We've made small gearboxes and appliance housings for other brands for years, and I want a product of our own to fill those lines: a robot vacuum that also mops, with a dock that charges it and empties its dust. It's for families in flats and houses who don't want to think about floors for weeks. Plan on 100,000 sets a year and a factory cost of about €130 for robot and dock together. Anything we have no experience in should be something we can buy ready tested.

The robot has to map the home and find its way in the dark too. It must get under furniture with 110 mm of clearance, be no more than 390 mm across its rigid body and weigh under 4 kg. It should cross 18 mm door sills, drive at 0.25 m/s or better, give at least 2,400 Pa of suction and sweep along skirting boards. It carries 0.3 kg of dust and water together, with room for at least 250 ml of dust and 200 ml of water. I'd like four hours on a charge at its quietest setting. Hair is the big complaint with these things, so whatever picks up the dirt must come out by hand, without tools.

The dock may take 300 mm of wall, 250 mm of depth and 400 mm of height when closed, and should hold at least eight full loads of dust. It runs on 230 V, 830 W at most, from our standard two-core lead with the IEC 60320 C17 connector. It all has to pass IEC 60335 for household appliances.

# The design

The height limit decides the layout. Stacking the dust bin over the battery would put a 53 mm bin on a battery bay whose roof stands 53.5 mm above the floor. That is 107 mm before any deck or navigation sensor, so the bin and the battery have to lie side by side. A camera would save height but fails in the dark. I take a laser scanner in a turret at the centre: the deck is at 80 mm and the turret's top at 98. The scanner is bought tested, since we have no experience with them.

The drive wheels sit on the robot's cross diameter so that it turns on the spot. The battery and caster go in front, the roller head just behind the axle, and the bin with its water tank at the rear, where it pulls out. The body is 348 mm across and 350 long over the bumper's rib.

**Keeping the nose down**

A rear bin pulls the robot onto its tail. The full 0.3 kg sits about 110 mm behind the axle: 0.3 × 9.81 × 0.11 = 0.32 N m. The 420 g battery, 79.5 mm ahead, gives back 0.33 N m, but the empty bin, the blower and the pump are also at the rear. A battery at the back would add to the problem. So I screw four steel plates, 97 g each, about 122 mm ahead of the axle, which adds 0.46 N m. They are dead weight, nearly 0.4 kg of a 3.6 kg robot, and the 4 kg limit allows it. Whether they outweigh the whole rear when it is full isn't shown yet; the moments of all parts have to be summed.

**Wheels and sills**

Each wheel is 70 mm in diameter and hangs on an arm 61 mm long that drops 26 degrees, so the wheel follows the floor down by 61 × sin 26° = 27 mm. A vertical slide would need guides that resist jamming, and its motor would travel with the wheel. On the arm, the motor lies on the pivot, so its lead only twists. The spring should press the wheel down with about 10 N of the 12 N it carries, an estimate to test. That is less than the load, so on flat ground the arm rests on its upper stop.

Three spur stages give 51/13 × 47/13 × 48/12 = 56.7 to 1. Two stages would need about 7.5 to 1 each. With a 12-tooth pinion of module 0.8 that means a 90-tooth gear 72 mm across, larger than the tyre. At 82 rpm the robot does 0.30 m/s. A motor rated at 8 mN m gives 0.008 × 56.7 × 0.8 = 0.36 N m, or 10 N at each tyre, and the driver's 2 A limit allows 0.9 N m for short peaks.

I size the sill at 20 mm. The bumper's lower edge clears it at 20.5, and two skids beside the caster form a ramp of about 40 degrees ahead of it. With a friction of 0.3, the push needed is tan(40° + 17°) = 1.5 times the nose's load. If the wheels carry 24 N of 35 N, the nose carries 11 N and needs 17 N, against 20 N at rated torque. The tyres then need a grip of 17/24 = 0.7. When the wheels reach the sill themselves, each needs 12 N × 31.6 mm = 0.38 N m. The torque is there, but smooth rubber would slip on the edge, so the tyres have lugs 2 mm deep to hook it.

**Cost in the drives**

Bought wheel modules would be quick, but gearboxes are what our lines make. Both wheels and the main roller use the same size of brushed can motor, the same brass pinion and the same first gear, so those two parts run at 300,000 a year. The plastic gears alternate acetal and PA6, because unlike plastics wear less against each other. The side brush drive, pump and suction blower are bought complete.

**Picking up dirt**

The roller must follow the floor without lifting the wheels. Its head swings on a pivot 50 mm ahead of it, about 2.6 mm down and 6 mm up, and rides on two runners; the blades sweep 0.5 mm below them. A fixed head would hang clear of the floor in a dip and dig into a carpet. An EPDM bellows joins the moving head to the bin, so no seal has to slide as the head moves. The roller gets 0.06 N m at 1,050 rpm, or about 3 N at the blade tips. For hair, the guard unlatches by hand, the roller shifts 6.5 mm off its splined dog and drops out.

The side brush must come off by hand too, and a screwed hub would need a screwdriver. So two tongues in its hub clip into a waist in the shaft, which the drive is ordered with. Each tongue is 2.6 mm wide and 1.2 thick, and bends 0.45 mm over a length of 6.5. That strains it by 1.5 × 1.2 × 0.45 / 6.5² = 1.9%, which PA6 stands again and again. At 1,500 MPa for moist PA6 it presses with 1,500 × 2.6 × 1.2³ × 0.45 / (4 × 6.5³) = 2.8 N. With barbs of 45 degrees and a friction of 0.3, the pair lets go at 2 × 2.8 × 1.3 / 0.7, or about 10 N, an easy pull.

Air passes through the bin's filter and a short duct into a 35 W blower on foam, and out through vents in the side. Rubber flaps close the bin's inlet and its emptying port.

**The dock as a tower**

The dock needs a mains blower and a 3 litre bag. Side by side, the 116 mm motor housing, the 180 mm bag chamber and two 3 mm walls come to 302 mm, too wide. So the blower stands at the bottom and the bag above it. A flat duct 60 × 20.8 mm inside lifts the dust; its 1,250 mm² matches the bag's 40 mm inlet, so the air doesn't slow down on the way up. The robot backs into a recess where a soft suction cup, two sprung contacts and a four-beam infrared beacon meet it. The lower shell, the recess panel and the lids over the mains boards are ABS V0 and the motor housing is PP V0; the other shells are plain ABS.

**Making and assembling**

At 100,000 a year the shells, plastic gears and wheels are injection moulded, the outer shells with 2.5 mm walls on the robot and 3 to 4 mm on the dock, drafted and filleted. The roller's core has a constant section, so it is extruded and sawn, and rubber blades slide into its T-shaped grooves. Flat seals are die cut and the counterweights blanked. Axles are turned so that both bearing seats run true.

The robot is built upward from the chassis: sensors, caster and weights, then roller unit, wheel modules, blower and duct, main board and scanner, then the top shell and bumper. Battery, roller and side brush go in from below. Leads to the rear contacts run in grooves under the deck, clear of the bin. The battery comes out after four screws.

**Check against the brief**

- Robot size: met, 98 mm high for 110 of clearance, 348 across and 350 long for 390.
- Robot mass: met, 3.6 kg against 4.
- Mapping in the dark: the scanner needs no light; to be tested.
- Speed: met, 0.30 m/s against 0.25.
- Sills: to be tested. The bumper clears 18 mm and the torque is there, but the floor pan is only 10 mm up and can rest on the sill, which takes load off the tyres. Their grip in that position has to be worked out first; if it falls short, the pan must rise.
- Suction: the blower is rated at 2,700 Pa; what reaches the roller is to be tested.
- Skirting boards: the side brush reaches 6 mm past the body's side, on the right only, so the robot must keep the wall on that side and run close. To be tested.
- Dust and water: met, 300 ml against 250 and 250 ml against 200; how much water drains is to be tested.
- Four hours: to be tested, and tight. The pack holds 14.4 × 5.2 = 75 Wh, which is 1.5 hours at the full 50 W. Four hours allow 18.7 W; if everything else takes 15 W, the blower gets under 4 W and perhaps 600 Pa. If the robot draws more, the pack needs cells of higher capacity.
- Hair: met. The main roller drops out and the side brush pulls off at about 10 N, both by hand; the clip's grip is to be tested on carpet.
- Dock size: met for the dock itself, 267 × 226 × 345 mm including the hinge, against 300 × 250 × 400. The depth limit leaves about 35 mm behind the inlet for the lead's plug, to be tested with your lead; if the plug is longer, the inlet must sit deeper. The open lid reaches about 550 mm.
- Dust storage: met, 3 / 0.3 = 10 loads against eight.
- Mains: the C18 inlet suits the lead. The 800 W blower and the supply's 30 W output make 830 W, which leaves nothing for the supply's own losses, so with both at full load the dock would miss the limit. The dock board therefore stops charging while the blower runs, which leaves 830 − 800 = 30 W for those losses and the dock's electronics; the draw is still to be tested.
- IEC 60335: to be tested.
- Cost: not costed; parts, tools and labour must be added up against €130 before release. Shared gear parts, in-house gearboxes, brushed motors and die-cut seals serve it.
- Ready-tested parts: missed by the electronics. The circuit boards are drawn as our own; all five, from the main board with its mapping to the key board, must become bought, tested ones.
- Weeks without care: open. The dock doesn't refill the water or wash the mop; would you accept doing that by hand? If not, the dock needs water tanks and a mop washer.

One more trade-off: the bin comes out backwards, so the robot has to leave the dock first.

design.py (build123d, millimetres) builds the pieces and their assembly, and ends with product, the parts list, where each made piece names the folder of its shop programs. Its other words: bodies: what moves as one, the first standing still; joins: how the copies of a body hold; joints: a tree, each at 0 in the pose drawn; stops: copies that meet at the end of a range; couples: gears, screws, belts and cables; followers: pushed along until they touch; rolls: how it runs on the floor; springs: their two ends; cables: drawn only; order: each copy with the way it comes from, and how far; show: about six seconds of the product at work; along: threaded on before the wire is fixed; bends: pressed aside as the other moves; limbs: a latch, tab or flap that bends as part of its piece; carries: the load of its use; yearly: how many are made in a year; spec: the ratings, loads, sizes and flows of such a product; drives: what moves each axis; tools: tool points with their payload. Part 1 of 5:

FILE: design.py
"""Vacuuming and mopping robot with a laser turret, parked in its self-emptying dock. It faces -y; its left is +x."""

import functools
import math

from build123d import *


# Mouldings and their screws
WALL = 2.5
DRAFT = 0.5
FILLET, RIB_FILLET = WALL / 2, 0.6  # where walls meet, and at the root of a rib or boss
SHUT_OFF = 3.5  # lean of the faces on which a mould's halves close along the pull
GATE_ROOM = 0.6  # for the stub that a gate leaves
PLAY = 0.3
PILOT, CLEAR, BOSS_D, PILOT_DEPTH = 2.3, 3.2, 6.4, 9  # for ST2.9 screws
SMALL_PILOT, SMALL_CLEAR, SMALL_BOSS_D = 1.75, 2.5, 5  # for ST2.2 screws
POST_D, POST_CORE = 7.2, 4.2  # tall bosses are cored from below
EAR = 2.5  # thickness of a screwed lug
SIDES = (1, -1)  # left, right

# Skin of the robot; bearings are degrees from straight ahead, positive to the left
BODY_R, SKIRT_Z, SHOULDER_Z, TOP_Z, RIM_R = 174, 20.5, 77, 80, 170.5  # the skirt clears a threshold of 20
PANEL_R, TURRET_HOLE_R = 162, 40
DECK_TOP = 77.7
DECK_Z = DECK_TOP - WALL
BUMPER_END_Y, SKIRT_START_Y, BUMPER_LIP_R, BUMPER_TRAVEL = -3, 2, 166, 3.5
RIB_R, RIB_Z, RIB_H, RIB_BEARING = 176, 30, 7, 66
FRONT_WINDOW, FRONT_WINDOW_Z, WINDOW_GAP, WINDOW_FLARE, WINDOW_FLANGE = (42.5, 16.5), 57, 0.45, 16, 2
SIDE_WINDOW, SIDE_WINDOW_Z, SIDE_WINDOW_BEARING = (12.5, 32.5), 47, 76
VENT_Y, VENT_Z, VENT_PITCH, VENT_H, VENTS = (30, 84), 47, 5.5, 2.4, 5
KEY_D, KEY_Y, KEY_TRAVEL = 33, -119, 0.25
CAP_R, CAP_Z, CAP_TOP, CAP_BORE_R, CAP_RING_R, CAP_POST = 35.5, 89, 98, 32.3, 38, 2.4
DISC_D, DISC_T = 68, 0.61
WELL_R, WELL_Z, CAP_FLANGE, CAP_FLANGE_R, CAP_SCREW_R, CAP_GUIDE_D = 51, 73.5, 1.8, 49.2, 43.5, 4.4
CAP_TRAVEL, CAP_FINGER, CAP_SWITCH_AT, CAP_SWITCH_Z = 1.6, (42, 46, -1.2, 1.2), (48.6, 9), 63
CAP_SPRING_D, CAP_SPRING_WIRE, CAP_SPRING_COILS, CAP_SPRING_FREE, CAP_SPRING_L, CAP_SPRING_Y = 3.5, 0.35, 8, 14, 10, 40.3
LEAD_GROOVE_R, RECEIVER, RECEIVER_EYE_X = (157.25, 160.3), (16, 5), 4
LENS_BEARINGS, LENS_D, LENS_Z = (29, 96), 13, 86

# Chassis
FLOOR_Z, FLOOR_R, LEDGE_R, LEDGE_Z, LEDGE_FRONT_R = 10, 152, 159, 22.6, 168.05
FLOOR_TOP, LEDGE_TOP = FLOOR_Z + WALL, LEDGE_Z + 2.2
NOSE_R, NOSE_Y = 143, -60  # ahead of the wheels the pan rises at 38 degrees, to ride up a sill
SKID_X, SKID_Y, SKID_Z, SKID_W = 25, (-157, -133.5, -127, -113), 2.5, 2.6  # skids carry that ramp on down to the caster's tread
SHELL_POSTS, SHELL_POST_Z = [(s * x, y) for s in SIDES for x, y in ((62, -134), (156, 24), (84, 122))], 66
STRIP_R, STRIP_Z, STRIP_TOP, STRIP_SCREW_R, STRIP_BEARINGS = 163, SKIRT_Z, SKIRT_Z + 1.8, 168.6, (-83, -57, -29, 0, 29, 57, 83)
PEG_R, PEG_D, PEG_BEARINGS, TAB_BEARINGS = 164.5, 3, (-70, -36, 36, 70), (-80, -58, 58, 80)
PEG_FLARE, BUMPER_SWAY = 30, 1.4  # the pegs lie in V-shaped pockets, so the bumper also yields to the side
LEAF_Y, LEAF_Z, LEAF_W, LEAF_T, LEAF_ROOT, LEAF_SCREW_X = -161.2, 34, 8, 0.3, 28, 8
LEAF_LEGS = [(5, 33), (-39, 4)]  # bend, then flat
BUMP_SWITCH_R, BUMP_SWITCH_BEARING, BUMP_SWITCH_Z, BUMP_PAD_R, BUMP_STOP_R = 161.3, 43, LEDGE_TOP + 2, 169.75, 168.85
SWITCH_PILOT, SWITCH_PILOT_DEPTH = 1.5, 4.2  # for ST1.9 screws
BATTERY, BATTERY_Y, BATTERY_ROOF = (135, 37.5, 37.5), -79.5, 51
PLUG_BAY_X, PLUG_BAY_Y, PLUG_BAY_ROOF, BATTERY_PLUG, BATTERY_PLUG_AT = 18, -46.3, 36, (13, 8), (7, -51.6)  # beside the pack, under the same cover
WEIGHT_X, WEIGHT_Y, WEIGHT_Z, WEIGHT_T, WEIGHTS = 55, (-141, -103), 43, 3.04, 4
WEIGHT_SCREWS = [(s * 48, -124) for s in SIDES]
COVER_X, COVER_Y, COVER_T = 72, (-109.5, -45), 2
COVER_SCREWS = [(s * x, y) for s in SIDES for x, y in ((48, -104), (30, -52))]
BOARD, BOARD_Y, BOARD_Z, BOARD_T, BOARD_CORNER = (132, 70), -93, 59.5, 1.6, 12
BOARD_HOLES = [(s * x, y) for s in SIDES for x, y in ((58, 27), (36, -28))]
SOCKETS = {  # on the main board: the edge that each faces, and its place along that edge
    "blower": ("rear", 44), "roller": ("rear", 32.5), "battery": ("rear", 21), "dock": ("rear", 6), "lidar": ("rear", -7), "turret": ("rear", -17), "bay": ("rear", -27),
    "pump": ("rear", -37), "speaker": ("rear", -46),
    "left wheel": ("left", 12), "left sensors": ("left", -8), "right wheel": ("right", 12), "right sensors": ("right", -8),
    "key": ("front", 14), "front sensor": ("front", 1), "side brush": ("front", -10)}
KEY_BOARD, KEY_BOARD_Z, KEY_SCREW_X, KEY_SWITCH_Y, SMALL_BOARD_T, TACT_H = (56, 26), 67, 23.5, 7, 1.2, 4.3
RADIO_AT, ANTENNA, ANTENNA_AT = (32, -10), (10, 40, 0.3), (88, -90)
CLIFF, CLIFF_EAR, CLIFF_R, CLIFF_BEARING = (18, 8, 14), 14, 152, 14
CLIFF_X, CLIFF_Y = CLIFF_R * math.sin(math.radians(CLIFF_BEARING)), -CLIFF_R * math.cos(math.radians(CLIFF_BEARING))  # 21 ahead of the caster's tread; it stops in 15
CLIFFS = [(CLIFF_X, CLIFF_Y, 21, CLIFF_BEARING), (-CLIFF_X, CLIFF_Y, 21, 180 - CLIFF_BEARING), (155, -10, 14, 90), (-155, -10, 14, 90)]  # x, y, z, turn
HALL, HALL_EAR, MAGNET = (6, 8, 7), 9, (6, 2)
HALLS = [(83.5, 92, FLOOR_TOP, 180), (79.5, 134, 33, 0)]  # over the mop's magnet and beside the bin's: x, y, z, turn
WALL_SENSOR_R, WALL_SENSOR_Z, WALL_SENSOR_EAR = 161, 33, 11
FRONT_SENSOR_Y, FRONT_SENSOR_Z, FRONT_SENSOR_EAR = -160, 49, 13
CONTACT, CONTACT_T, CONTACT_Z, CONTACT_BEARING, CONTACT_SEAT_R = (20, 6), 0.38, 71.5, 166, 173.1
CONTACT_LEGS = [(-90, 5)]
SPEAKER, SPEAKER_AT, SPEAKER_Z = (28, 5), (-138, 68), 28
PUMP_AT, PUMP_Z, PUMP_EAR = (-108, 84), 22, 18
WATER_Y, WATER_Z, DRIP_AT, NIPPLE_D, NIPPLE_L, PUMP_OUT_Z = 78, 18.5, (-82, 91), 2.8, 5, 27.5  # for silicone tube 2 x 3

# Gears: module, teeth, profile shift
PINION, FIRST_WHEEL = (0.5, 13, 0.4), (0.5, 51, -0.4)
FIRST_PINION, SECOND_WHEEL = (0.7, 13, 0.4), (0.7, 47, -0.4)
SECOND_PINION, OUTPUT_WHEEL = (0.8, 12, 0.4), (0.8, 48, -0.4)
IDLER_WHEEL, ROLLER_WHEEL = (0.7, 30, -0.4), (0.7, 30, 0.4)
BACKLASH = 0.12
FIRST_X = PINION[0] * (PINION[1] + FIRST_WHEEL[1]) / 2
SECOND_X = FIRST_X + FIRST_PINION[0] * (FIRST_PINION[1] + SECOND_WHEEL[1]) / 2
ARM = SECOND_X + SECOND_PINION[0] * (SECOND_PINION[1] + OUTPUT_WHEEL[1]) / 2
IDLER_X = FIRST_X + FIRST_PINION[0] * (FIRST_PINION[1] + IDLER_WHEEL[1]) / 2
ROLLER_ARM = IDLER_X + IDLER_WHEEL[0] * (IDLER_WHEEL[1] + ROLLER_WHEEL[1]) / 2
CASE_WALL, CASE_FLOOR, CASE_DEPTH, CASE_TOP = 1.8, 2, 14, 16  # levels from the motor's face
LOW_TIER, HIGH_TIER, END_PLAY = (2.5, 8.5), (9, 13.5), 0.2
GATE_R, OUTPUT_GATE_R, COLLAR_D = 3.1, 5.3, 4  # the gears' gate stubs run in grooves, outside the collars that take their thrust
GEAR_PIN_D, GEAR_PIN_L, GEAR_PIN_Z, IDLER_PIN_Z, IDLER_SEAT, PIN_SLOT = 2, 16, -1, 0.9, 4, 0.4
MOTOR_D, MOTOR_L, MOTOR_SHAFT, MOTOR_SHAFT_L, MOTOR_BOSS, MOTOR_SCREW = 27.7, 37.8, 2, 12, 10, 8  # a 385 can
MOTOR_TAPPED = 3.6
PINION_Z, PINION_L, PINION_BORE, PINION_LEAD = 3, 6, 2, (2.1, 2)
KNURL_D, KNURL_Z = 2.04, (PINION_Z + PINION_LEAD[1], PINION_Z + PINION_L)

# Wheel modules
WHEEL_R, WHEEL_W, RIM_D, TREAD_DEPTH, LUGS, WHEEL_MID = 35, 18, 60, 2, 20, -11
ARM_X, ARM_DROP, TYRE_STRETCH, CLEAT = 126, 26, 0.6, (3, 1.4)
PIVOT_Y, PIVOT_Z = -ARM, WHEEL_R
ARM_CASE, ARM_SCREWS = [(0, 16.8), (ARM, 22.5)], [(x, s * y) for s in SIDES for x, y in ((21, 15.4), (47.5, 18.7))]
SLEEVE_D, JOURNAL_D, SLEEVE_L, TRUNNION_D = 33, 31.4, 21.7, 8
HORN_W, HORN_T, SPRING_ARM, HORN_EYE, HORN_WEB, FIN_T, SPRING_PIN_D = 7, 4, 34, 2.2, 1.6, 2, 4.2
HORN_GUSSET = (22, 13, 10)  # how high it reaches up the horn, and half the width and the level of its foot
AXLE_D, AXLE_ENDS, AXLE_WHEEL_D, AXLE_GEAR_D, AXLE_SHOULDER = 4.96, (-18, 14), 4.5, 5.5, -5.2
AXLE_BUSH, AXLE_BUSH_Z = (5, 8, 5), (-3, 9.2)
WELL_X, WELL_Y = (104, 144.7), (-78.7, 38.2)  # inside of a wheel housing
HOUSING_ROOF = PIVOT_Z + ARM_CASE[1][1]
HOUSING_SCREWS = [(124, -86), (108, 45.5), (138, 45.5)]
SPRING_X, SPRING_D, SPRING_WIRE, SPRING_COILS, SPRING_FREE, SPRING_L = ARM_X + CASE_DEPTH - HORN_T / 2, 7, 0.9, 47, 54.5, 79  # with its hooks round web and pin it spans 85, and presses the wheel down with 10 N of the 12 that it carries
DROP_SWITCH_AT = (127, -42.2)  # the horn's fin meets its lever in the last 3 degrees of the drop
SWITCH, SWITCH_PITCH, SWITCH_HINGE, SWITCH_LEVER, SWITCH_LIFT, SWITCH_PRESSED = (12.8, 6.5, 5.8), 6.5, (-5.4, 5.3), 10.8, 12.5, 9

# Caster
CASTER_Y, CASTER_TRAIL, CASTER_R, CASTER_W, CASTER_WELL_R, CASTER_ROOF, CASTER_BOSS_TOP = -132, 6, 11, 16, 20.5, 30, 40
STEM_D, STEM_HEAD, STEM_Z = 4, (7, 1.5), 23
PIN_D, PIN_L, CASTER_PIN_L = 3, 12, 22

# Main roller
ROLLER_R, ROLLER_Z, CORE_D, CORE_BORE, CORE_L, CORE_X = 20.8, 20.3, 26, 16, 144, 3  # the blades sweep 0.5 below the guard's runners
BLADE_T, STRIP_T, ROOT_R, ROOT_LIP = 1.5, 2.4, (9.8, 11.6), 1.1
SQUARE, DOG_D, DOG_TOOTH, DOG_Z, SOCKET_PLAY = 4.2, (9, 12.6), 2.4, (-2.4, -9.7), 0.1
DRIVE_HUB_L, IDLE_HUB_L, ROLLER_SHIFT = 4.5, 3.4, 6.5
ROLLER_PIVOT_Y, FRAME_X, FRAME_Z, CHAMBER_R = -28, 83, 6, 21.5
ROLLER_SLOPE = math.degrees(math.asin((PIVOT_Z - ROLLER_Z) / ROLLER_ARM))
ROLLER_Y = ROLLER_PIVOT_Y + ROLLER_ARM * math.cos(math.radians(ROLLER_SLOPE))
ROLLER_CASE, ROLLER_SCREWS = [(0, 15), (FIRST_X, 16.5), (ROLLER_ARM, 14)], [(24, 14.2), (24, -14.2), (-11.6, 0)]
ROLLER_BUSH = (6, 10, 6)
FRAME_Y = (ROLLER_Y - CHAMBER_R - WALL, ROLLER_Y + CHAMBER_R + WALL)
PLENUM_X, PLENUM_Y, PLENUM_TOP, ROLLER_FLOAT, ROLLER_SINK = 33, 14, 53, 6.8, 3
LATCH_X, LATCH_W, LATCH_Z, LATCH_BARB, GUARD_MOUTH = 62, 10, 19, 0.9, (75, 16.5)
LATCH_RAMP = LATCH_BARB * math.tan(math.radians(40))
BLOCK_W, BLOCK_TOP, BLOCK_L, BLOCK_FLANGE = 8.4, 24.5, 8.8, (14, 1.3)
PORT_X, BIN_PORT_Z, PORT_Z = 27, (39, 53), (35, 49)  # the way the dirt takes: into the bin, and out to the dock
FRAME_PORT_Z, THROAT_Z, THROAT_WALL, THROAT_LAND = (30, 42), (30, 48.5), 1.2, 3
FOLD_X, FOLD_Z, FOLD_R, FOLD_CREST, FOLD_WALL = 38.5, (26, 58), 6, 0.6, 0.8  # the throat's bellows

# Side brush
BRUSH_AT, BRUSH_R, BRUSH_TURN, BRUSH_ARMS = (-108, -97), 72, -88, 3
BRUSH_HUB_D, BRUSH_ARM_R, BRUSH_Z, TUFT = 26, 30, (4.4, 9.2), (4, 2.4)
BRUSH_MOTOR_AT, BRUSH_MOTOR_Z, BRUSH_EARS = (-84, -116), 25, [(-88, -91), (-66, -121)]

# Lidar and blower
LIDAR_Z, LIDAR_R, LIDAR_HEAD_R, LIDAR_HEAD_TOP = 61.5, 35, 29.5, 93.5
LIDAR_POSTS, LIDAR_MOTOR_AT = [(28, -38), (-56, -16), (42, 54.5), (-42, 54.5)], (-32, -32)
BELT_Z, BELT_D, BELT_R = 68.8, 1.5, (27.5, 4.75)
BLOWER_AT, BLOWER_D, BLOWER_Z, BLOWER_INLET, BLOWER_OUTLET = (110, 84), 64, (25.3, 45.3), 30, 18
FOAM_T, FOAM_SET, BLOWER_RING_D = 3, 2.2, 37
DUCT_X, DUCT_W, DUCT_TOP, DUCT_SCREWS = 75, 40, 65, [(122, 47), (98, 119)]
DUCT_Z = BLOWER_Z[1] + FOAM_SET

# Bin, tank and mop
BAY_X, BAY_Y, BAY_TOP, BULKHEAD_Y = 73.5, 58.1, 66, 55.8
BIN_X, BIN_Y, BIN_WALL, TANK_Z, BOX_Z, LID_Z, BAND_Z = 72.8, 59, 1.8, FLOOR_TOP + 0.1, 31.5, 64, 66.6
BIN_FILLET = BIN_WALL / 2
SEAT_Y, RECESS_X, RECESS_TOP, COUPLING_X = 150, 31, 54.5, -82
FLAP, FLAP_T, FLAP_Z = (60, 20), 1, 34
INLET_FLAP, INLET_FLAP_T, INLET_FLAP_Z, FLAP_BOND = (60, 23), 0.5, 37.5, 4
FILTER_X, FILTER_Y = (47, 59), (61.2, 142)
GRIP_CORNER, TONGUE_X, TONGUE_W, BARB_Y, BARB_H, THUMB_Z, LATCH_SWING = (-44, 128), -59.5, 16, 144.7, 1.7, 50, 5.5
LID_HOOK_X, LID_HOOK_Y, LID_HOOK_L, LID_BEAD = 56, 138, 9, 1
FILL_AT, FILL_D, VALVE_D, VALVES = (-56, 22.5), 11, 6, [(WATER_Y, WATER_Z), (104, 25)]  # water out, air in
SPOUT_D, SPOUT_BORE, SPOUT_REACH, SPOUT_L = 4, 2, 6.2, 3.4  # on each valve, inside the tank
LID_SEAL, LID_LIP = (1.5, 1.1), 2.8  # foam tape, free and fitted
MOP_R, MOP_Y, CLOTH_T, MOP_HOOK_X, MOP_HOOK_Y = 150, 60, 3, 86, (104, 68)
MOP_DECK = CLOTH_T + 1.8
MOP_HOOKS = [(s * MOP_HOOK_X, y, way) for s in SIDES for y, way in zip(MOP_HOOK_Y, (1, -1))]
MOP_HOLE_PITCH, MOP_ROW_PITCH, MOP_CHANNEL = 70, 8, (3, 1.3)  # the channels' width and wall

# Dock
DOCK_Y, DOCK_HALF, DOCK_CORNER, DOCK_CORNER_R, DOCK_WALL = 250, (132, 107), (52, 21), 78, 3
DOCK_Z, SEAM_Z, DOCK_TOP, DOCK_LID_Z, DOCK_LID_TOP, DOCK_LID_CROWN = 3, 163.5, 336, 336.6, 345, 2.5
DOCK_FLOOR, SEAM_LAP, SEAM_GAP, DOCK_CORE_DRAFT, DOCK_FILLET = DOCK_Z + DOCK_WALL, 3, 0.6, 0.9, DOCK_WALL / 2
NICHE_X, NICHE_TOP, NICHE_R, NICHE_Y = 110, 114, 16, 180
NICHE_BACK = NICHE_Y + WALL
BEACON_X, BEACON_NOSE_X, BEACON_Z, BEACON_DEPTH = 72, 46, (84, 110.4), (4, 12)
DISPLAY_D, DISPLAY_Z, DISPLAY_T = 62, 265, 1.8
GRIP_X, GRIP_Z = 24, 330
DOCK_VENT_D, DOCK_VENT_Z, DOCK_VENT_PITCH, DOCK_VENT_COLUMNS, DOCK_VENT_ROWS = 2.8, 62, 4.8, 25, 13
DOCK_FEET, PANEL_SCREWS = [(s * x, y) for s in SIDES for x, y in ((92, 200), (70, 322))], [(-70, 194), (70, 194)]
DOCK_BOSS_Z = 14
PANEL_EARS, PANEL_EAR_Z = [(s * 98, 189.5) for s in SIDES], 90
BOX_X, BOX_HALF, BOX_WALL, BOX_TOP, BOX_LID_T, BOX_SCREW, BOX_NOTCH_X = 62.7, 47, 2.4, 44, 2, (84, 51), 71.5  # closed boxes round the mains boards
SUPPLY, SUPPLY_PITCH, SUPPLY_AT, DOCK_BOARD, DOCK_BOARD_PITCH = (50.8, 76.2, 25), (44.5, 69.9), (91, 250), (52, 88), (43, 79)
DISPLAY_BOARD, BEACON_BOARD, DISPLAY_SCREW, BEACON_SCREW = (22, 46), (84, 18), 19, 27
DISPLAY_BOARD_Y, BEACON_BOARD_Y, BEACON_LEAD_X = 151, 178.5, -56
BEAM_X, BEAM_Y, BEAM_SLITS, BAFFLE_X, BAFFLE_DEPTH, BAFFLE_WALL = (3, 12), -2, ((2.8, 5.2), (13.5, 20)), 22, 7.3, 1.2
MOUTH_X, MOUTH_Z, MOUTH_Y, MOUTH_WALL, MOUTH_SQUEEZE = 37, (25.5, 59.5), 176.7, 1.1, 0.9  # it covers the bin's port 6 off centre
BAG_SENSOR_AT, VACUUM_SENSOR_AT, SENSOR_HOLE = (-33.5, 270), (-50, 173), 5  # x, z on the bag chamber's front wall
TURBINE_Y, TURBINE_D, TURBINE_Z, CAN_R, CAN_ROOF, CAN_NECK = 272, 105, (38, 142), 58, 146, 62
CAN_FEET, CAN_POSTS = [(s * 42, TURBINE_Y + t * 50) for s in SIDES for t in SIDES], [(s * 34, TURBINE_Y + t * 34) for s in SIDES for t in SIDES]
CRADLE_D, CRADLE_TOP, TURBINE_BRIDGE, EXHAUST_Z, EXHAUST_T = 66, 35, (48, 28), 22, 10
MAINS_LEAD_R, MAINS_LEAD_BEARING, MAINS_NOTCH = 40, -105, 3.5  # where the blower's lead crosses the exhaust filter
CHAMBER_X, CHAMBER_Y, CHAMBER_Z, CHAMBER_CORNER = 90, (211, 339), 166.5, 25
RISER_X, RISER_Y, RISER_Z, BAG_INLET_Z, BAG_INLET_D = 32, (184.2, 209), (30, 322), 296, 40
COLLAR, INLET_FILTER = (74, 64, 1.5), (76, 4)
CHAMBER_FLOOR, BAG_Z = CHAMBER_Z + DOCK_WALL, CHAMBER_Z + 10.5
HINGE_Y, HINGE_Z, HINGE_R, HINGE_X, DOCK_LID_OPEN = 360.5, DOCK_TOP, 3.3, (14, 22, 30), 100
INLET, INLET_Z, INLET_Y, INLET_GRIP = (27, 19.5), 26, 354.3, 2.8  # cut-out of an IEC 60320 C18 inlet, in a flat seat 2.5 thick
PRONG_W, PRONG_T, PRONG_ROOT, PRONG_Y, PRONG_Z = 6, 0.38, 12, 187.8, 100
PRONG_LEGS = [(4, 18), (86, 14.1), (-90, 3.5), (-90, 13)]
BUFFER_X, BUFFER_R, BUFFER_Z = (3.9, 6.1), BODY_R + 2, (66.5, 77)
BEND_R = 1.5
PRONG_ROOT_Z = CONTACT_Z + PRONG_ROOT / 2 + PRONG_LEGS[0][1] + 2 * BEND_R + PRONG_T + PRONG_LEGS[2][1] / 2
PRONG_X = CONTACT_SEAT_R * math.sin(math.radians(CONTACT_BEARING))


# ---------------------------------------------------------------- sketches and features

def polar(r, bearing):
    return r * math.sin(math.radians(bearing)), -r * math.cos(math.radians(bearing))


def rect(x0, x1, y0, y1, r=0):
    with BuildSketch() as outline:
        with Locations(((x0 + x1) / 2, (y0 + y1) / 2)):
            RectangleRounded(abs(x1 - x0), abs(y1 - y0), r) if r else Rectangle(abs(x1 - x0), abs(y1 - y0))
    return outline.sketch


def disc(d, *places):
    with BuildSketch() as outline:
        with Locations(*(places or [(0, 0)])):
            Circle(d / 2)
    return outline.sketch


def slot(w, h, *places):
    """w by h overall, with round ends."""
    with BuildSketch() as outline:
        with Locations(*(places or [(0, 0)])):
            SlotOverall(max(w, h), min(w, h), rotation=0 if w > h else 90)
    return outline.sketch


def polygon(*corners):
    """Corners are (u, v), or (u, v, radius)."""
    points = [c[:2] for c in corners]
    if sum(a[0] * b[1] - a[1] * b[0] for a, b in zip(points, points[1:] + points[:1])) < 0:
        points.reverse()
    with BuildSketch() as outline:
        Polygon(*points, align=None)
        for c in corners:
            if len(c) > 2:
                fillet(outline.vertices().sort_by_distance((*c[:2], 0))[0], c[2])
    return outline.sketch


def wrap(circles, grow=0):
    """The outline drawn tight round circles (x, radius) on the x axis."""
    circles = [(x, r + grow) for x, r in circles]
    edge = []
    for (x0, r0), (x1, r1) in zip(circles, circles[1:]):
        c = (r0 - r1) / (x1 - x0)
        edge += [(x + r * c, r * math.sqrt(1 - c * c)) for x, r in ((x0, r0), (x1, r1))]
    with BuildSketch() as outline:
        with BuildLine():
            for s in SIDES:
                run = [(x, s * y) for x, y in edge]
                for k in range(len(run) - 1):
                    RadiusArc(run[k], run[k + 1], s * circles[(k + 1) // 2][1]) if k % 2 else Line(run[k], run[k + 1])
            for (x, y), tip in ((edge[0], circles[0][0] - circles[0][1]), (edge[-1], sum(circles[-1]))):
                ThreePointArc((x, y), (tip, 0), (x, -y))
        make_face()
    return outline.sketch


def teeth(gear, turn=0):
    """Involute teeth of 20 degrees; the first one points along x, turned by so many pitches."""
    m, z, shift = gear
    angle = math.radians(20)
    base, root, tip = m * z / 2 * math.cos(angle), m * (z / 2 - 1.25 + shift), m * (z / 2 + 1 + shift)
    involute = lambda a: math.tan(a) - a
    half = lambda r: (math.pi / 2 + 2 * shift * math.tan(angle) - BACKLASH / 2 / m) / z + involute(angle) - involute(math.acos(min(base / r, 1)))
    at = lambda r, a: (r * math.cos(a), r * math.sin(a))
    flank = (root, (root + tip) / 2, tip)
    with BuildSketch() as outline:
        edges = []
        for k in range(z):
            a = 2 * math.pi * (k + turn) / z
            rise, fall = ([at(r, a + s * half(r)) for r in flank] for s in (-1, 1))
            edges += [Edge.make_three_point_arc(*rise), Edge.make_line(rise[2], fall[2]), Edge.make_three_point_arc(*fall[::-1]),
                      Edge.make_line(fall[0], at(root, a + 2 * math.pi / z - half(root)))]
        add(Face(Wire(edges)))
    return outline.sketch


def prism(outline, start, end, along="z", taper=DRAFT, r=0):
    """Full size at start, drafted toward end, and rounded there with r. Along x the sketch shows (y, z), along y it shows (x, z)."""
    plane, way = {"z": (Plane.XY, 1), "x": (Plane.YZ, 1), "y": (Plane.XZ, -1)}[along]
    plane, length = plane.offset(way * start), way * (end - start)
    with BuildPart() as body:
        extrude(plane * outline, length, dir=plane.z_dir)
        if taper:
            neutral = Plane(plane.origin, z_dir=plane.z_dir * length)
            sides = lambda solid: [f for f in solid.faces() if abs(f.normal_at().dot(plane.z_dir)) < 0.5]
            add([solid.draft(sides(solid), neutral, taper) for solid in body.solids()], mode=Mode.REPLACE)
        if r:
            fillet(body.faces().group_by(Axis(plane.origin, plane.z_dir * length))[-1].edges(), r)
    return body.part


def pad(outline, start, end, along="z", taper=DRAFT, r=0):
    add(prism(outline, start, end, along, taper, r))


def pocket(outline, start, end, along="z", taper=DRAFT, r=0):
    add(prism(outline, start, end, along, taper, r), mode=Mode.SUBTRACT)


def upstand(outline, start, floor, end, root=FILLET, taper=DRAFT, r=0, along="z"):
    """A wall or boss that starts within a floor, and leaves it at that level with a fillet."""
    with BuildSketch() as foot:
        add(outline)
        offset(amount=1.6 * root)
    with BuildPart() as body:
        plate(foot.sketch, start, floor, along)
        pad(outline, start, end, along, taper, r)
        fillet(body.edges(Select.NEW).filter_by_position(getattr(Axis, along.upper()), floor - 0.01, floor + 0.01), root)
    return body.part


def inside_corners(body, where):
    """The sharp inside edges of a piece whose middles pass a test."""
    edges = body.edges().filter_by(lambda edge: where(edge @ 0.5))
    return edges.filter_by(lambda edge: edge.is_interior)


def rounded(outline, r):
    """The outline with its sharp corners rounded."""
    with BuildSketch() as sketch:
        add(outline)
        run = outline.wire().order_edges()
        sharp = [b @ 0 for a, b in zip(run, run[1:] + run[:1]) if (a % 1).get_angle(b % 0) > 20]
        fillet([sketch.vertices().sort_by_distance(point)[0] for point in sharp], r)
    return sketch.sketch


def plate(outline, start, end, along="z"):
    pad(outline, start, end, along, 0)


def pierce(outline, start, end, along="z"):
    pocket(outline, start, end, along, 0)


def turned(*corners):
    """A section of (radius, z) revolved about z."""
    with BuildPart() as body:
        revolve(Plane.XZ * polygon(*corners), Axis.Z)
    return body.part


def ring(inner, outer, *places):
    return disc(outer, *places) - disc(inner, *places)


def screw_bosses(places, root, top, d=BOSS_D, pilot=PILOT, depth=PILOT_DEPTH, along="z"):
    pad(disc(d, *places), root, top, along)
    pocket(disc(pilot + 0.1, *places), top, top - math.copysign(depth, top - root), along, 0.6)


def screw_posts(places, top, webbed=False):
    """Tall bosses on the chassis floor; one that no wall or web braces has a fillet at its root."""
    outline = disc(POST_D, *places)
    add(prism(outline, FLOOR_Z, top) if webbed else upstand(outline, FLOOR_Z, FLOOR_TOP, top, RIB_FILLET))
    pocket(disc(PILOT + 0.1, *places), top, top - PILOT_DEPTH, taper=0.6)
    pocket(disc(POST_CORE, *places), FLOOR_Z, top - PILOT_DEPTH - 1.5)


def countersink(places, face, back, d, head):
    """Holes that are sunk 90 degrees from below."""
    with Locations(*[(*p, face) for p in places]):
        add(turned((0, 0), (head / 2, 0), (d / 2, (head - d) / 2), (d / 2, back - face), (0, back - face)), mode=Mode.SUBTRACT)


def ribbed_seat(d, at, mouth, bottom):
    """A drafted bore whose crush ribs grip a bush."""
    ribs = [Pos(*at) * Rot(0, 0, 45 * k) * rect(-d, d, -0.6, 0.6) for k in range(4)]
    add(prism(disc(d + 0.5, at), mouth, bottom, taper=1) - [prism(rib, mouth, bottom, taper=0) for rib in ribs], mode=Mode.SUBTRACT)
    pierce(disc(d - 0.08, at), mouth, bottom)


def snap_hook(x, y, way, root, lets_go=True):
    """An arm whose face stands at y, with a barb toward way, over a window for the mould's steel. A barb that lets go has a ramp of 40 degrees under it."""
    barb, nose = y + way * LATCH_BARB, LATCH_Z + lets_go * LATCH_RAMP
    arm = polygon((y - way * 0.15, root), (y - way * 1.5, root), (y - way * 1.2, nose + 2.6), (y - way * 0.2, nose + 2.6), (barb, nose + 0.5), (barb, nose), (y, LATCH_Z))
    add(prism(arm, x - LATCH_W, x + LATCH_W, "x", 0) & prism(rect(x - LATCH_W / 2, x + LATCH_W / 2, y - 5, y + 5), root, nose + 3, taper=SHUT_OFF))
    pierce(hook_window(x, y, way), 0, root)


def hook_window(x, y, way):
    return rect(x - LATCH_W / 2, x + LATCH_W / 2, y - way * 0.15, y + way * 1.9)


def bent_strip(root, legs, t, w, both=True):
    """A strip along y whose flat root is centred on the origin; legs are (bend, flat), a positive bend is upward."""
    at, heading, sides = Vector(root / 2, t / 2), 0, {1: [], -1: []}
    across = lambda p, h, s: p + Vector(0, s * t / 2).rotate(Axis.Z, h)
    with BuildSketch() as section:
        with BuildLine():
            for s in SIDES:
                Line(across(Vector(0 if both else -root / 2, t / 2), 0, s), across(at, 0, s))
            for bend, flat in legs:
                spoke = Vector(0, -math.copysign(BEND_R + t / 2, bend)).rotate(Axis.Z, heading)
                arc = [(at - spoke + spoke.rotate(Axis.Z, bend * f), heading + bend * f) for f in (0, 0.5, 1)]
                heading += bend
                at = arc[2][0] + Vector(flat, 0).rotate(Axis.Z, heading)
                for s in SIDES:
                    ThreePointArc(*[across(p, h, s) for p, h in arc])
                    Line(across(*arc[2], s), across(at, heading, s))
            Line(across(at, heading, 1), across(at, heading, -1))
            mirror(about=Plane.YZ) if both else Line((-root / 2, 0), (-root / 2, t))
        make_face()
    return prism(section.sketch, -w / 2, w / 2, "x", 0)


def mirrored(piece, about):
    with BuildPart() as other:
        add(piece.mirror(about))
    return other.part


# ---------------------------------------------------------------- shells of the robot

def well_outline(side, grow=0):
    """A wheel housing in plan."""
    (x0, x1), (y0, y1) = (WELL_X[0] - grow, WELL_X[1] + grow), (WELL_Y[0] - grow, WELL_Y[1] + grow)
    return polygon((side * x0, y0, 1.6 + grow), (side * x1, y0, 6 + grow), (side * x1, y1, 6 + grow), (side * x0, y1, 1.6 + grow))


def pivot_saddles(side, reach=3):
    """Chassis and housing each hold one half of the arm's two bearings and of the roller frame's."""
    inboard, outboard = disc(JOURNAL_D + 0.4, (PIVOT_Y, PIVOT_Z)) + disc(TRUNNION_D + PLAY, (ROLLER_PIVOT_Y, PIVOT_Z)), disc(TRUNNION_D + PLAY, (PIVOT_Y, PIVOT_Z))
    return [prism(inboard, side * (WELL_X[0] - 1 - reach), side * (WELL_X[0] + 2), "x", 0), prism(outboard, side * (WELL_X[1] - 1), side * (WELL_X[1] + reach), "x", 0)]


def switch_holes(place):
    """The one for the screw, then the one for the locating pin."""
    return [tuple((place * Pos(s * SWITCH_PITCH / 2, 0)).position)[:2] for s in SIDES]


def switch_seat(place, face, way=1):
    """A pin and a pilot hole in a face that looks up (1) or down (-1)."""
    screw, pin = switch_holes(place)
    plate(disc(1.8, pin), face, face + way * 3.5)
    pierce(disc(SWITCH_PILOT, screw), face, face - way * SWITCH_PILOT_DEPTH)


def bump_switch_place(side):
    return Rot(0, 0, side * BUMP_SWITCH_BEARING + 180) * Pos(0, BUMP_SWITCH_R, BUMP_SWITCH_Z)


def sensor_place(x, y, z, turn):
    return Pos(x, y, z) * Rot(0, 0, turn)


def wall_sensor_place(side):
    return Rot(0, 0, side * SIDE_WINDOW_BEARING) * Pos(0, -WALL_SENSOR_R, WALL_SENSOR_Z) * Rot(0, 0, 90 - 90 * side)


CLIFF_SCREWS = [tuple((sensor_place(*c) * Pos(CLIFF_EAR, 0, CLIFF[2])).position) for c in CLIFFS]
HALL_SCREWS = [tuple((sensor_place(*h) * Pos(0, HALL_EAR, HALL[2])).position) for h in HALLS]
CAP_SWITCH = Pos(*CAP_SWITCH_AT, CAP_SWITCH_Z) * Rot(0, 0, 180)
WALL_SENSOR_SCREWS = [tuple((wall_sensor_place(s) * Pos(WALL_SENSOR_EAR, 0)).position)[:2] for s in SIDES]
BOARD_SCREWS = [(x, BOARD_Y + y) for x, y in BOARD_HOLES]
PUMP_SCREWS = [(PUMP_AT[0], PUMP_AT[1] + s * PUMP_EAR) for s in SIDES]
STRIP_SCREWS = [polar(STRIP_SCREW_R, b) for b in STRIP_BEARINGS]
PEGS = [polar(PEG_R, b) for b in PEG_BEARINGS]
CAP_SCREWS = [polar(CAP_SCREW_R, 120 * k) for k in range(3)]
CAP_GUIDE_TOP = WELL_Z + CAP_FLANGE + 0.2
KEY_SCREWS = [(s * KEY_SCREW_X, KEY_Y) for s in SIDES]


def peg_pocket():
    """The spring centres the peg in the point of the V."""
    r, flare, length = PEG_D / 2 + 0.05, math.radians(PEG_FLARE), BUMPER_TRAVEL + PEG_D / 2 + 0.5
    point = r / math.sin(flare)
    half = (length + point) * math.tan(flare)
    return polygon((0, -point, r), (half, length, r), (-half, length, r))


def fore_and_aft(section):
    """A turned body whose section starts at one floor radius ahead of the wheels, and at another behind."""
    step = [(NOSE_Y + LEDGE_TOP * math.tan(math.radians(SHUT_OFF)), 0), (NOSE_Y, LEDGE_TOP), (NOSE_Y, TOP_Z)]
    with BuildPart() as body:
        for r, end in ((NOSE_R, -200), (FLOOR_R, 200)):
            add(turned(*section(r)) & prism(polygon(*step, (end, TOP_Z), (end, 0)), -200, 200, "x", 0))
    return body.part


def under_ledge():
    return fore_and_aft(lambda r: ((r, FLOOR_Z), (LEDGE_R, LEDGE_Z, FILLET), (290, LEDGE_Z), (290, 0), (r, 0)))

def make_chassis():
    """Floor pan with the seats of every module."""
    fit_r = BODY_R - WALL - PLAY
    battery = lambda grow: rect(-BATTERY[0] / 2 - grow, BATTERY[0] / 2 + grow, BATTERY_Y - BATTERY[1] / 2 - grow, BATTERY_Y + BATTERY[1] / 2 + grow, grow + 2)
    caster = (0, CASTER_Y)
    plug_bay = lambda grow: rect(-PLUG_BAY_X - grow, PLUG_BAY_X + grow, BATTERY_Y, PLUG_BAY_Y + grow, 1.2 + grow)
    with BuildPart() as chassis:
        add(fore_and_aft(lambda r: ((0, FLOOR_Z), (fit_r, FLOOR_Z), (fit_r, LEDGE_TOP), (LEDGE_R - 1.3, LEDGE_TOP), (r - 1.3, FLOOR_TOP, FILLET), (0, FLOOR_TOP))))
        stops = [Rot(0, 0, s * BUMP_SWITCH_BEARING) * rect(-7, 7, -180, 0) & disc(2 * BUMP_STOP_R) for s in SIDES]
        pierce(rect(-180, 180, -180, SKIRT_START_Y + 4) - disc(2 * LEDGE_FRONT_R) - stops, LEDGE_Z, LEDGE_TOP)  # the bumper's wall ends its stroke on this edge
        pierce(rect(fit_r - GATE_ROOM - 0.2, 180, 0, 30), LEDGE_Z, LEDGE_TOP)  # flat for the gate
        # bin bay
        add(upstand(rect(-BAY_X - WALL, BAY_X + WALL, BULKHEAD_Y, BODY_R, 2 + WALL) & disc(2 * fit_r - 1), FLOOR_Z, FLOOR_TOP, BAY_TOP))
        pocket(rect(-48, 48, BULKHEAD_Y - 2, BAY_Y + 2), BAY_TOP, LIDAR_Z)
        screw_posts(LIDAR_POSTS[:2], LIDAR_Z)
        screw_posts(LIDAR_POSTS[2:], LIDAR_Z, webbed=True)
        pocket(rect(-BAY_X, BAY_X, BAY_Y, BODY_R + 5, 2), BAY_TOP, FLOOR_TOP, r=FILLET)
        pocket(rect(-PORT_X - 4.2, PORT_X + 4.2, BULKHEAD_Y - 2, BAY_Y + 2), BAY_TOP, BIN_PORT_Z[0] - 4)  # throat
        pocket(rect(FILL_AT[0] - 9, FILL_AT[0] + 9, BULKHEAD_Y - 3, BAY_Y + 3), BAY_TOP, FLOOR_TOP)  # fill plug
        pocket(rect(LID_HOOK_X - 9, LID_HOOK_X + 9, BULKHEAD_Y - 2, BAY_Y + 2), BAY_TOP, LID_Z - LID_HOOK_L - 5)  # hook of the bin's lid
        pocket(rect(BAY_X - 2, BAY_X + 4, BLOWER_AT[1] - DUCT_W / 2 - 2, BLOWER_AT[1] + DUCT_W / 2 + 2), BAY_TOP, DUCT_Z - 1)  # duct
        pocket(rect(-BAY_X - 5, 3 - BAY_X, WATER_Y - 5.5, WATER_Y + 5.5), BAY_TOP, FLOOR_TOP)  # water coupling
        # wheel wells
        for side in SIDES:
            add(upstand(well_outline(side, WALL + 0.2), FLOOR_Z, FLOOR_TOP, PIVOT_Z))
            for x, y in HOUSING_SCREWS:
                pad(rect(side * x - 1.6, side * x + 1.6, y - math.copysign(2.5, y), y - math.copysign(6, y)), FLOOR_Z, PIVOT_Z - 2)
            pocket(well_outline(side), PIVOT_Z, FLOOR_Z)
            add(pivot_saddles(side), mode=Mode.SUBTRACT)
            plate(disc(4.4, *switch_holes(bump_switch_place(side))), LEDGE_TOP, BUMP_SWITCH_Z)
            switch_seat(bump_switch_place(side), BUMP_SWITCH_Z)
        screw_posts([(s * x, y) for s in SIDES for x, y in HOUSING_SCREWS], PIVOT_Z, webbed=True)
        # battery bay and caster well, both open below
        pad(rect(-COVER_X - WALL, COVER_X + WALL, COVER_Y[0] - WALL, COVER_Y[1] + WALL, 8), FLOOR_Z, FLOOR_TOP + COVER_T)
        add(upstand(battery(1 + WALL), FLOOR_Z, FLOOR_TOP + COVER_T, BATTERY_ROOF + WALL, r=FILLET + WALL))
        pad(plug_bay(WALL), FLOOR_Z, PLUG_BAY_ROOF + WALL, r=RIB_FILLET + WALL)
        pad(disc(BOSS_D, *COVER_SCREWS), FLOOR_Z, FLOOR_Z + 12)
        add(upstand(disc(2 * (CASTER_WELL_R + WALL), caster), FLOOR_Z, FLOOR_TOP, CASTER_ROOF + WALL, r=FILLET + WALL))
        add(upstand(disc(STEM_D + 4.4, caster), CASTER_ROOF, CASTER_ROOF + WALL, CASTER_BOSS_TOP))
        screw_bosses([(0, FRONT_SENSOR_Y + FRONT_SENSOR_EAR)], CASTER_ROOF, FRONT_SENSOR_Z)
        screw_bosses(BOARD_SCREWS[::2], BATTERY_ROOF, BOARD_Z, SMALL_BOSS_D + 0.6, SMALL_PILOT, 6.5)
        pad(disc(POST_D - 0.6, *BOARD_SCREWS[1::2]), FLOOR_Z, BOARD_Z)
        pierce(disc(SMALL_PILOT, *BOARD_SCREWS[1::2]), BOARD_Z, BOARD_Z - 6.5)
        pocket(disc(POST_CORE, *BOARD_SCREWS[1::2]), FLOOR_Z, BOARD_Z - 8)
        # braced seat of the counterweight
        for x, y in WEIGHT_SCREWS:
            brace = rect(x, math.copysign(CASTER_WELL_R - 3, x), y - 5.5, y - 3.3) + rect(x - 1.1, x + 1.1, y - 5.5, BATTERY_Y - BATTERY[1] / 2)
            add(upstand(brace, FLOOR_Z, FLOOR_TOP, WEIGHT_Z, RIB_FILLET))
        screw_posts(WEIGHT_SCREWS, WEIGHT_Z, webbed=True)
        # front wall, which carries the bumper's spring
        inner, outer, top = LEDGE_R - 1.8, LEDGE_R + 0.6, LEAF_Z + 8
        front_wall = turned((inner, LEDGE_Z), (outer + 2, LEDGE_Z), (outer + 2, LEDGE_TOP), (outer, LEDGE_TOP, FILLET), (outer - 0.17, top), (inner + 0.17, top))
        add(front_wall & prism(rect(-70, 70, -180, 0), LEDGE_Z, top))
        for side in SIDES:
            pad(rect(side * (LEAF_SCREW_X - 2.2), side * (LEAF_SCREW_X + 2.2), LEAF_Y - 1, CASTER_Y - CASTER_WELL_R + 0.5), FLOOR_Z, LEAF_Z + 6)
        pierce(rect(-LEAF_ROOT / 2, LEAF_ROOT / 2, LEDGE_TOP, LEAF_Z + 9), LEAF_Y - 2, LEAF_Y, "y")
        pierce(disc(SMALL_PILOT, (LEAF_SCREW_X, LEAF_Z), (-LEAF_SCREW_X, LEAF_Z)), LEAF_Y, LEAF_Y + 7.5, "y")
        pocket(disc(2 * CASTER_WELL_R, caster), FLOOR_Z, CASTER_ROOF, r=FILLET)
        pierce(disc(STEM_D + 0.2, caster), CASTER_ROOF, CASTER_BOSS_TOP)
        pocket(battery(1), FLOOR_Z, BATTERY_ROOF, r=FILLET)
        notch = Pos(COVER_X, sum(COVER_Y) / 2) * rect(-1.2, 1.2, -5, 5, 0.6)  # notch to lift the cover by, which clears its gate
        pierce(rect(-COVER_X - PLAY, COVER_X + PLAY, COVER_Y[0] - PLAY, COVER_Y[1] + PLAY, 6) + notch, FLOOR_Z, FLOOR_Z + COVER_T)
        pierce(disc(PILOT, *COVER_SCREWS), FLOOR_Z, FLOOR_Z + 10.6)
        pocket(plug_bay(0), FLOOR_Z, PLUG_BAY_ROOF, r=RIB_FILLET)
        pierce(Pos(*BATTERY_PLUG_AT) * battery_plug_outline(0.1), PLUG_BAY_ROOF, PLUG_BAY_ROOF + WALL)
        # seats of the blower, speaker, pump, side brush drive and sensors
        add(upstand(ring(BLOWER_INLET + 2, BLOWER_RING_D, BLOWER_AT), FLOOR_Z, FLOOR_TOP, BLOWER_Z[0] - FOAM_SET, RIB_FILLET))
        for y, way in ((BLOWER_AT[1] - BLOWER_D / 2 - 0.1, -1), (BLOWER_AT[1] - BLOWER_D / 2 + BLOWER_OUTLET + 0.1, 1)):  # astride the blower's outlet
            pad(rect(BLOWER_AT[0] + 36, BLOWER_AT[0] + 38.2, y, y + way * 5), FLOOR_Z, BLOWER_Z[0] + 8)
        for side in SIDES:  # they back the water coupling
            pad(rect(COUPLING_X - 4, COUPLING_X, WATER_Y + side * 2.4, WATER_Y + side * 4.6), FLOOR_Z, WATER_Z + 4)
        add(upstand(ring(SPEAKER[0] - 4, SPEAKER[0] + 0.4, SPEAKER_AT), FLOOR_Z, FLOOR_TOP, SPEAKER_Z, RIB_FILLET))
        screw_posts(DUCT_SCREWS, DUCT_Z)
        screw_bosses(PUMP_SCREWS, FLOOR_Z, PUMP_Z, depth=8.5)
        screw_posts(BRUSH_EARS, BRUSH_MOTOR_Z + 4)
        x, y, z = HALL_SCREWS[1]
        pad(rect(BAY_X + 1, x, y - 0.9, y + 0.9), LEDGE_Z, z - 3)
        for x, y, z in CLIFF_SCREWS + HALL_SCREWS:
            screw_bosses([(x, y)], FLOOR_Z, z - 2, SMALL_BOSS_D, SMALL_PILOT, 5.5)
        screw_bosses(WALL_SENSOR_SCREWS, FLOOR_Z, WALL_SENSOR_Z, SMALL_BOSS_D, SMALL_PILOT)
        # screw wells for the top shell
        wall, r = BAY_X + WALL, 5.7
        for x, y in SHELL_POSTS:
            side = math.copysign(1, x)
            if y < BAY_Y:
                outside, bore = disc(2 * r, (x, y)), disc(8, (x, y))
            else:  # the rear two share the bay's walls
                flank = [(wall - 1, r + 2), (wall, r + 2), (wall, r, FILLET), (abs(x) + r, r, r - 0.2)]
                outside = polygon(*[(side * u, y + t * v, *radius) for t in SIDES for u, v, *radius in flank[::t]])
                bore = rect(side * wall, x + side * 4, y - 4, y + 4, 3.5)
            pad(outside, FLOOR_Z, SHELL_POST_Z)
            pocket(bore, FLOOR_Z, SHELL_POST_Z - WALL)
        pierce(disc(CLEAR, *SHELL_POSTS), SHELL_POST_Z - WALL, SHELL_POST_Z)
        add(under_ledge(), mode=Mode.SUBTRACT)
        start, toe, heel, end = SKID_Y
        skid = polygon((start, LEDGE_Z), (toe, SKID_Z, 6), (heel, SKID_Z, 6), (end, FLOOR_Z), (end, FLOOR_Z + 1), (3 - NOSE_R, FLOOR_Z + 1), (start + 1, LEDGE_Z + 0.5))
        for side in SIDES:
            add(prism(skid, -40, 40, "x", 0) & prism(rect(side * SKID_X - SKID_W / 2, side * SKID_X + SKID_W / 2, -180, 0), LEDGE_TOP, 0))
        # openings in the floor
        pierce(roller_opening(), FLOOR_Z, FLOOR_TOP + FILLET)
        for c in CLIFFS:
            pocket(Pos(*c[:2]) * Rot(0, 0, c[3]) * rect(-CLIFF[0] / 2 - PLAY, CLIFF[0] / 2 + PLAY, -CLIFF[1] / 2 - PLAY, CLIFF[1] / 2 + PLAY, 1), LEDGE_TOP, FLOOR_Z)
        pocket(disc(10.5, BRUSH_AT), FLOOR_Z, LEDGE_Z)
        pad(disc(NIPPLE_D + 0.1, DRIP_AT), FLOOR_TOP, FLOOR_TOP + NIPPLE_L)  # the pump's tube is stretched over this
        pocket(disc(1.3, DRIP_AT), FLOOR_Z, FLOOR_TOP + NIPPLE_L)
        for x, y, way in MOP_HOOKS:  # a window and a ledge for each of the mop's hooks
            across = (x - LATCH_W / 2 - PLAY, x + LATCH_W / 2 + PLAY)
            plate(rect(*across, y + way * 0.1, y + way * 2.1), FLOOR_TOP, LATCH_Z - 0.05)
            pierce(rect(*across, y - way * 2.5, y + way * 0.1), FLOOR_Z, FLOOR_TOP)
        for peg in PEGS:
            pierce(Pos(*peg) * peg_pocket(), LEDGE_Z, LEDGE_TOP)
        pierce(slot(6 + 2 * BUMPER_SWAY, 40, *[(x, y + BUMPER_TRAVEL - 16.7) for x, y in STRIP_SCREWS]), LEDGE_Z, LEDGE_TOP)  # the bumper's bosses slide in from the front
    return chassis.part


def battery_plug_outline(grow=0):
    w, d = BATTERY_PLUG
    return rect(-w / 2 - grow, w / 2 + grow, -d / 2 - grow, d / 2 + grow)


def make_weight_plate():
    """Four of them keep the centre of mass ahead of the wheels when tank and bin are full."""
    with BuildPart() as weight:
        plate(rect(-WEIGHT_X, WEIGHT_X, *WEIGHT_Y, 4), 0, WEIGHT_T)
        pierce(disc(POST_D, *BOARD_SCREWS[1::2]) + disc(CLEAR + 0.2, *WEIGHT_SCREWS), 0, WEIGHT_T)
    return weight.part


def roller_opening():
    edge = FRAME_X + 1
    hooks = [rect(s * (LATCH_X - 7), s * (LATCH_X + 7), ROLLER_Y, FRAME_Y[1] + 8) for s in SIDES]
    block = rect(-edge - ROLLER_SHIFT, 0, ROLLER_Y - BLOCK_W, ROLLER_Y + BLOCK_W)
    return rect(-edge - 1, edge, FRAME_Y[0] - 5, FRAME_Y[1] + 4.6) + rect(FRAME_X - 4.5, WELL_X[0] - WALL - 0.4, ROLLER_PIVOT_Y + 2, ROLLER_Y + 18) + hooks + block


def skin_r(z):
    """The side wall leans in from the rib, for draft."""
    return BODY_R - abs(z - RIB_Z) * math.tan(math.radians(DRAFT + 0.05))


def lining_r(z):
    return BODY_R - WALL - (z - RIB_Z) * math.tan(math.radians(DRAFT + 0.05))


def vent_slots():
    return slot(VENT_Y[1] - VENT_Y[0], VENT_H, *[(sum(VENT_Y) / 2, VENT_Z + (k - VENTS // 2) * VENT_PITCH) for k in range(VENTS)])


def shell_room():
    return turned((0, SKIRT_Z), (lining_r(SKIRT_Z), SKIRT_Z), (lining_r(76), 76), (RIM_R - 1, DECK_TOP), (PANEL_R + 3, DECK_TOP), (PANEL_R + 2.8, DECK_Z), (0, DECK_Z))


def make_top_shell():
    """Deck, rear rim and vented rear wall."""
    foot_r = 2 * BODY_R - skin_r(SKIRT_Z)
    with BuildPart() as shell:
        add(turned((0, SKIRT_Z), (foot_r, SKIRT_Z), (skin_r(SHOULDER_Z), SHOULDER_Z, 2), (RIM_R, TOP_Z, 2), (PANEL_R + 0.6, TOP_Z), (PANEL_R + 0.5, DECK_TOP), (0, DECK_TOP)))
        add(shell_room(), mode=Mode.SUBTRACT)
        pocket(rect(-190, 190, -190, SKIRT_START_Y + 0.5) - disc(2 * PANEL_R - 2), TOP_Z, SKIRT_Z)  # the bumper's half
        for side in SIDES:  # tongues close the gap behind the bumper's ends
            pad(rect(side * (BODY_R - 7.1), side * (BODY_R - 4.8), BUMPER_END_Y - 5, SKIRT_START_Y + 3), 76, LEDGE_TOP + 0.5)
            pad(rect(side * (BODY_R - 5.8), side * (BODY_R - 1.5), SKIRT_START_Y + 0.8, SKIRT_START_Y + 3), 76, LEDGE_TOP + 0.5)
            plate(rect(side * (PANEL_R - 3), side * (BODY_R - 6), BUMPER_END_Y - 5, SKIRT_START_Y + 3), DECK_Z, DECK_TOP)
            plate(rect(side * (BODY_R - 7), side * (BODY_R - 2.5), SKIRT_START_Y + 0.8, SKIRT_START_Y + 3), 76, DECK_TOP)
            pad(rect(side * 69.3, side * 70.7, -135, 130), DECK_Z, DECK_Z - 3)  # ribs
            pierce(vent_slots(), side * 140, side * 180, "x")
        for bearing in TAB_BEARINGS:  # the bumper's lip rests on these
            plate(Rot(0, 0, bearing) * rect(-4, 4, 3 - PANEL_R, -BUMPER_LIP_R - 1.2, 1), DECK_Z, DECK_TOP)
        pad(ring(2 * PANEL_R - 8, 2 * PANEL_R - 5), DECK_Z, DECK_Z - 3)
        # over the bin's bay the leads are pinched between that rib and these
        inner, outer = LEAD_GROOVE_R
        sector = lambda start, end: polygon((0, 0), polar(200, start), polar(200, end))
        pad(ring(2 * inner - 4.3, 2 * inner - 1.5) & sector(145, 175), DECK_Z, DECK_Z - 3)
        for side in SIDES:
            pad(ring(2 * outer + 1.6, 2 * outer + 4.4) & sector(side * 145, side * 159), DECK_Z, DECK_Z - 3)
        pad(rect(TONGUE_X - 4.5, TONGUE_X + 8, BARB_Y + 0.3, BARB_Y + 2.8) & disc(2 * PANEL_R - 5.4), DECK_Z, BAND_Z)  # catch of the bin's latch
        pocket(rect(-BAY_X, BAY_X, 130, 190), SKIRT_Z, BAND_Z)  # the bin's opening
        plate(disc(2 * (WELL_R + WALL)), WELL_Z - WALL, DECK_Z)
        pad(disc(SMALL_BOSS_D, *CAP_SCREWS), WELL_Z - WALL, WELL_Z - 5)
        pad(disc(SMALL_BOSS_D - 0.4, *switch_holes(CAP_SWITCH)), DECK_Z, CAP_SWITCH_Z + SWITCH[2])
        pocket(disc(2 * WELL_R) - rect(-1.7, 1.7, CAP_SPRING_Y + CAP_SPRING_L, WELL_R + 1), DECK_TOP, WELL_Z)
        plate(disc(CAP_GUIDE_D, *CAP_SCREWS), WELL_Z, CAP_GUIDE_TOP)
        switch_seat(CAP_SWITCH, CAP_SWITCH_Z + SWITCH[2], -1)
        x0, x1, y0, y1 = CAP_FINGER
        pierce(rect(x0 - 0.4, x1 + 0.4, y0 - 0.4, y1 + CAP_TRAVEL + 0.4), WELL_Z - WALL, WELL_Z)
        pierce(disc(2 * LIDAR_HEAD_R + 3) + disc(SMALL_PILOT, *CAP_SCREWS), WELL_Z - 5, CAP_GUIDE_TOP)
        pierce(disc(KEY_D + 2 * PLAY, (0, KEY_Y)), DECK_Z, DECK_TOP)
        screw_bosses(SHELL_POSTS, DECK_Z, SHELL_POST_Z)
        screw_bosses(KEY_SCREWS, DECK_Z, KEY_BOARD_Z + SMALL_BOARD_T, SMALL_BOSS_D, SMALL_PILOT, 7)
        add(contact_seats(), mode=Mode.SUBTRACT)
        pierce(receiver_outline(), BODY_R - 5, BODY_R + 1, "y")
    return shell.part


def receiver_outline(grow=0):
    return slot(RECEIVER[0] + 2 * grow, RECEIVER[1] + 2 * grow, (0, CONTACT_Z + 0.5))


def contact_seats():
    """Flats for the charging contacts, with slots for their legs."""
    z0, z1 = CONTACT_Z - CONTACT[1] / 2 - 0.2, CONTACT_Z + CONTACT[1] / 2 + 0.2
    inner, outer = CONTACT[0] / 2 - 0.6, CONTACT[0] / 2 + 2.5
    with BuildPart() as seats:
        for side in SIDES:
            span = lambda a, b: prism(rect(side * (PRONG_X + a), side * (PRONG_X + b), z0, z1), BODY_R - 16, BODY_R + 1, "y", 0)
            add(span(-outer, outer) - Rot(0, 0, side * CONTACT_BEARING) * prism(rect(-20, 20, -CONTACT_SEAT_R, 0), z0, z1, taper=0))
            add([span(-outer, -inner), span(inner, outer)])
    return seats.part


def make_top_panel():
    with BuildPart() as panel:
        plate(disc(2 * PANEL_R), DECK_TOP, TOP_Z)
        pierce(disc(2 * TURRET_HOLE_R) + disc(KEY_D + 2 * PLAY, (0, KEY_Y)), DECK_TOP, TOP_Z)
        fillet(panel.edges().group_by(Axis.Z)[-1], 0.6)
    return panel.part


def make_turret_cover():
    """Cap on four posts, drawn with the posts on the diagonals. Low furniture pushes it back on three guides, onto a switch."""
    square = Rot(0, 0, 45)
    with BuildPart() as cover:
        add(turned((0, WELL_Z), (CAP_FLANGE_R, WELL_Z), (CAP_FLANGE_R, WELL_Z + CAP_FLANGE), (CAP_RING_R, WELL_Z + CAP_FLANGE), (CAP_RING_R - 0.1, TOP_Z, 0.8), (0, TOP_Z)))
        add(turned((0, CAP_Z), (CAP_R, CAP_Z), (CAP_R - 0.1, CAP_TOP, 0.7), (DISC_D / 2 + 0.2, CAP_TOP), (DISC_D / 2 + 0.2, CAP_TOP - DISC_T), (0, CAP_TOP - DISC_T)))
        corner = (CAP_R - 0.1) / math.sqrt(2)
        with PolarLocations(0, 4):
            add(prism(polygon((corner - CAP_POST, corner - CAP_POST), (corner, corner - CAP_POST), (corner, corner, 1), (corner - CAP_POST, corner)), TOP_Z, CAP_Z, taper=0))
        pocket(disc(2 * CAP_BORE_R), WELL_Z, CAP_TOP - DISC_T - WALL, taper=1, r=FILLET)
        pocket(disc(2 * CAP_RING_R - 4), WELL_Z, TOP_Z - 2, taper=1)
        pierce(square * slot(CAP_GUIDE_D + 0.4, CAP_GUIDE_D + CAP_TRAVEL, *[(x, y - CAP_TRAVEL / 2) for x, y in CAP_SCREWS]), WELL_Z, TOP_Z)
        plate(square * rect(-3, 3, CAP_RING_R - 1, CAP_SPRING_Y), WELL_Z + CAP_FLANGE, DECK_TOP - PLAY)  # seat of the spring
        pierce(square * rect(-CAP_SPRING_D / 2 - 0.2, CAP_SPRING_D / 2 + 0.2, CAP_SPRING_Y, WELL_R), WELL_Z, TOP_Z)
        pad(square * rect(*CAP_FINGER), WELL_Z, CAP_SWITCH_Z + 1.2)  # presses the switch
    return cover.part


def make_turret_spring():
    return flat_ring(CAP_SPRING_D - 2 * CAP_SPRING_WIRE, CAP_SPRING_D, CAP_SPRING_L)


def make_turret_disc():
    with BuildPart() as blank:
        plate(disc(DISC_D), 0, DISC_T)
    return blank.part
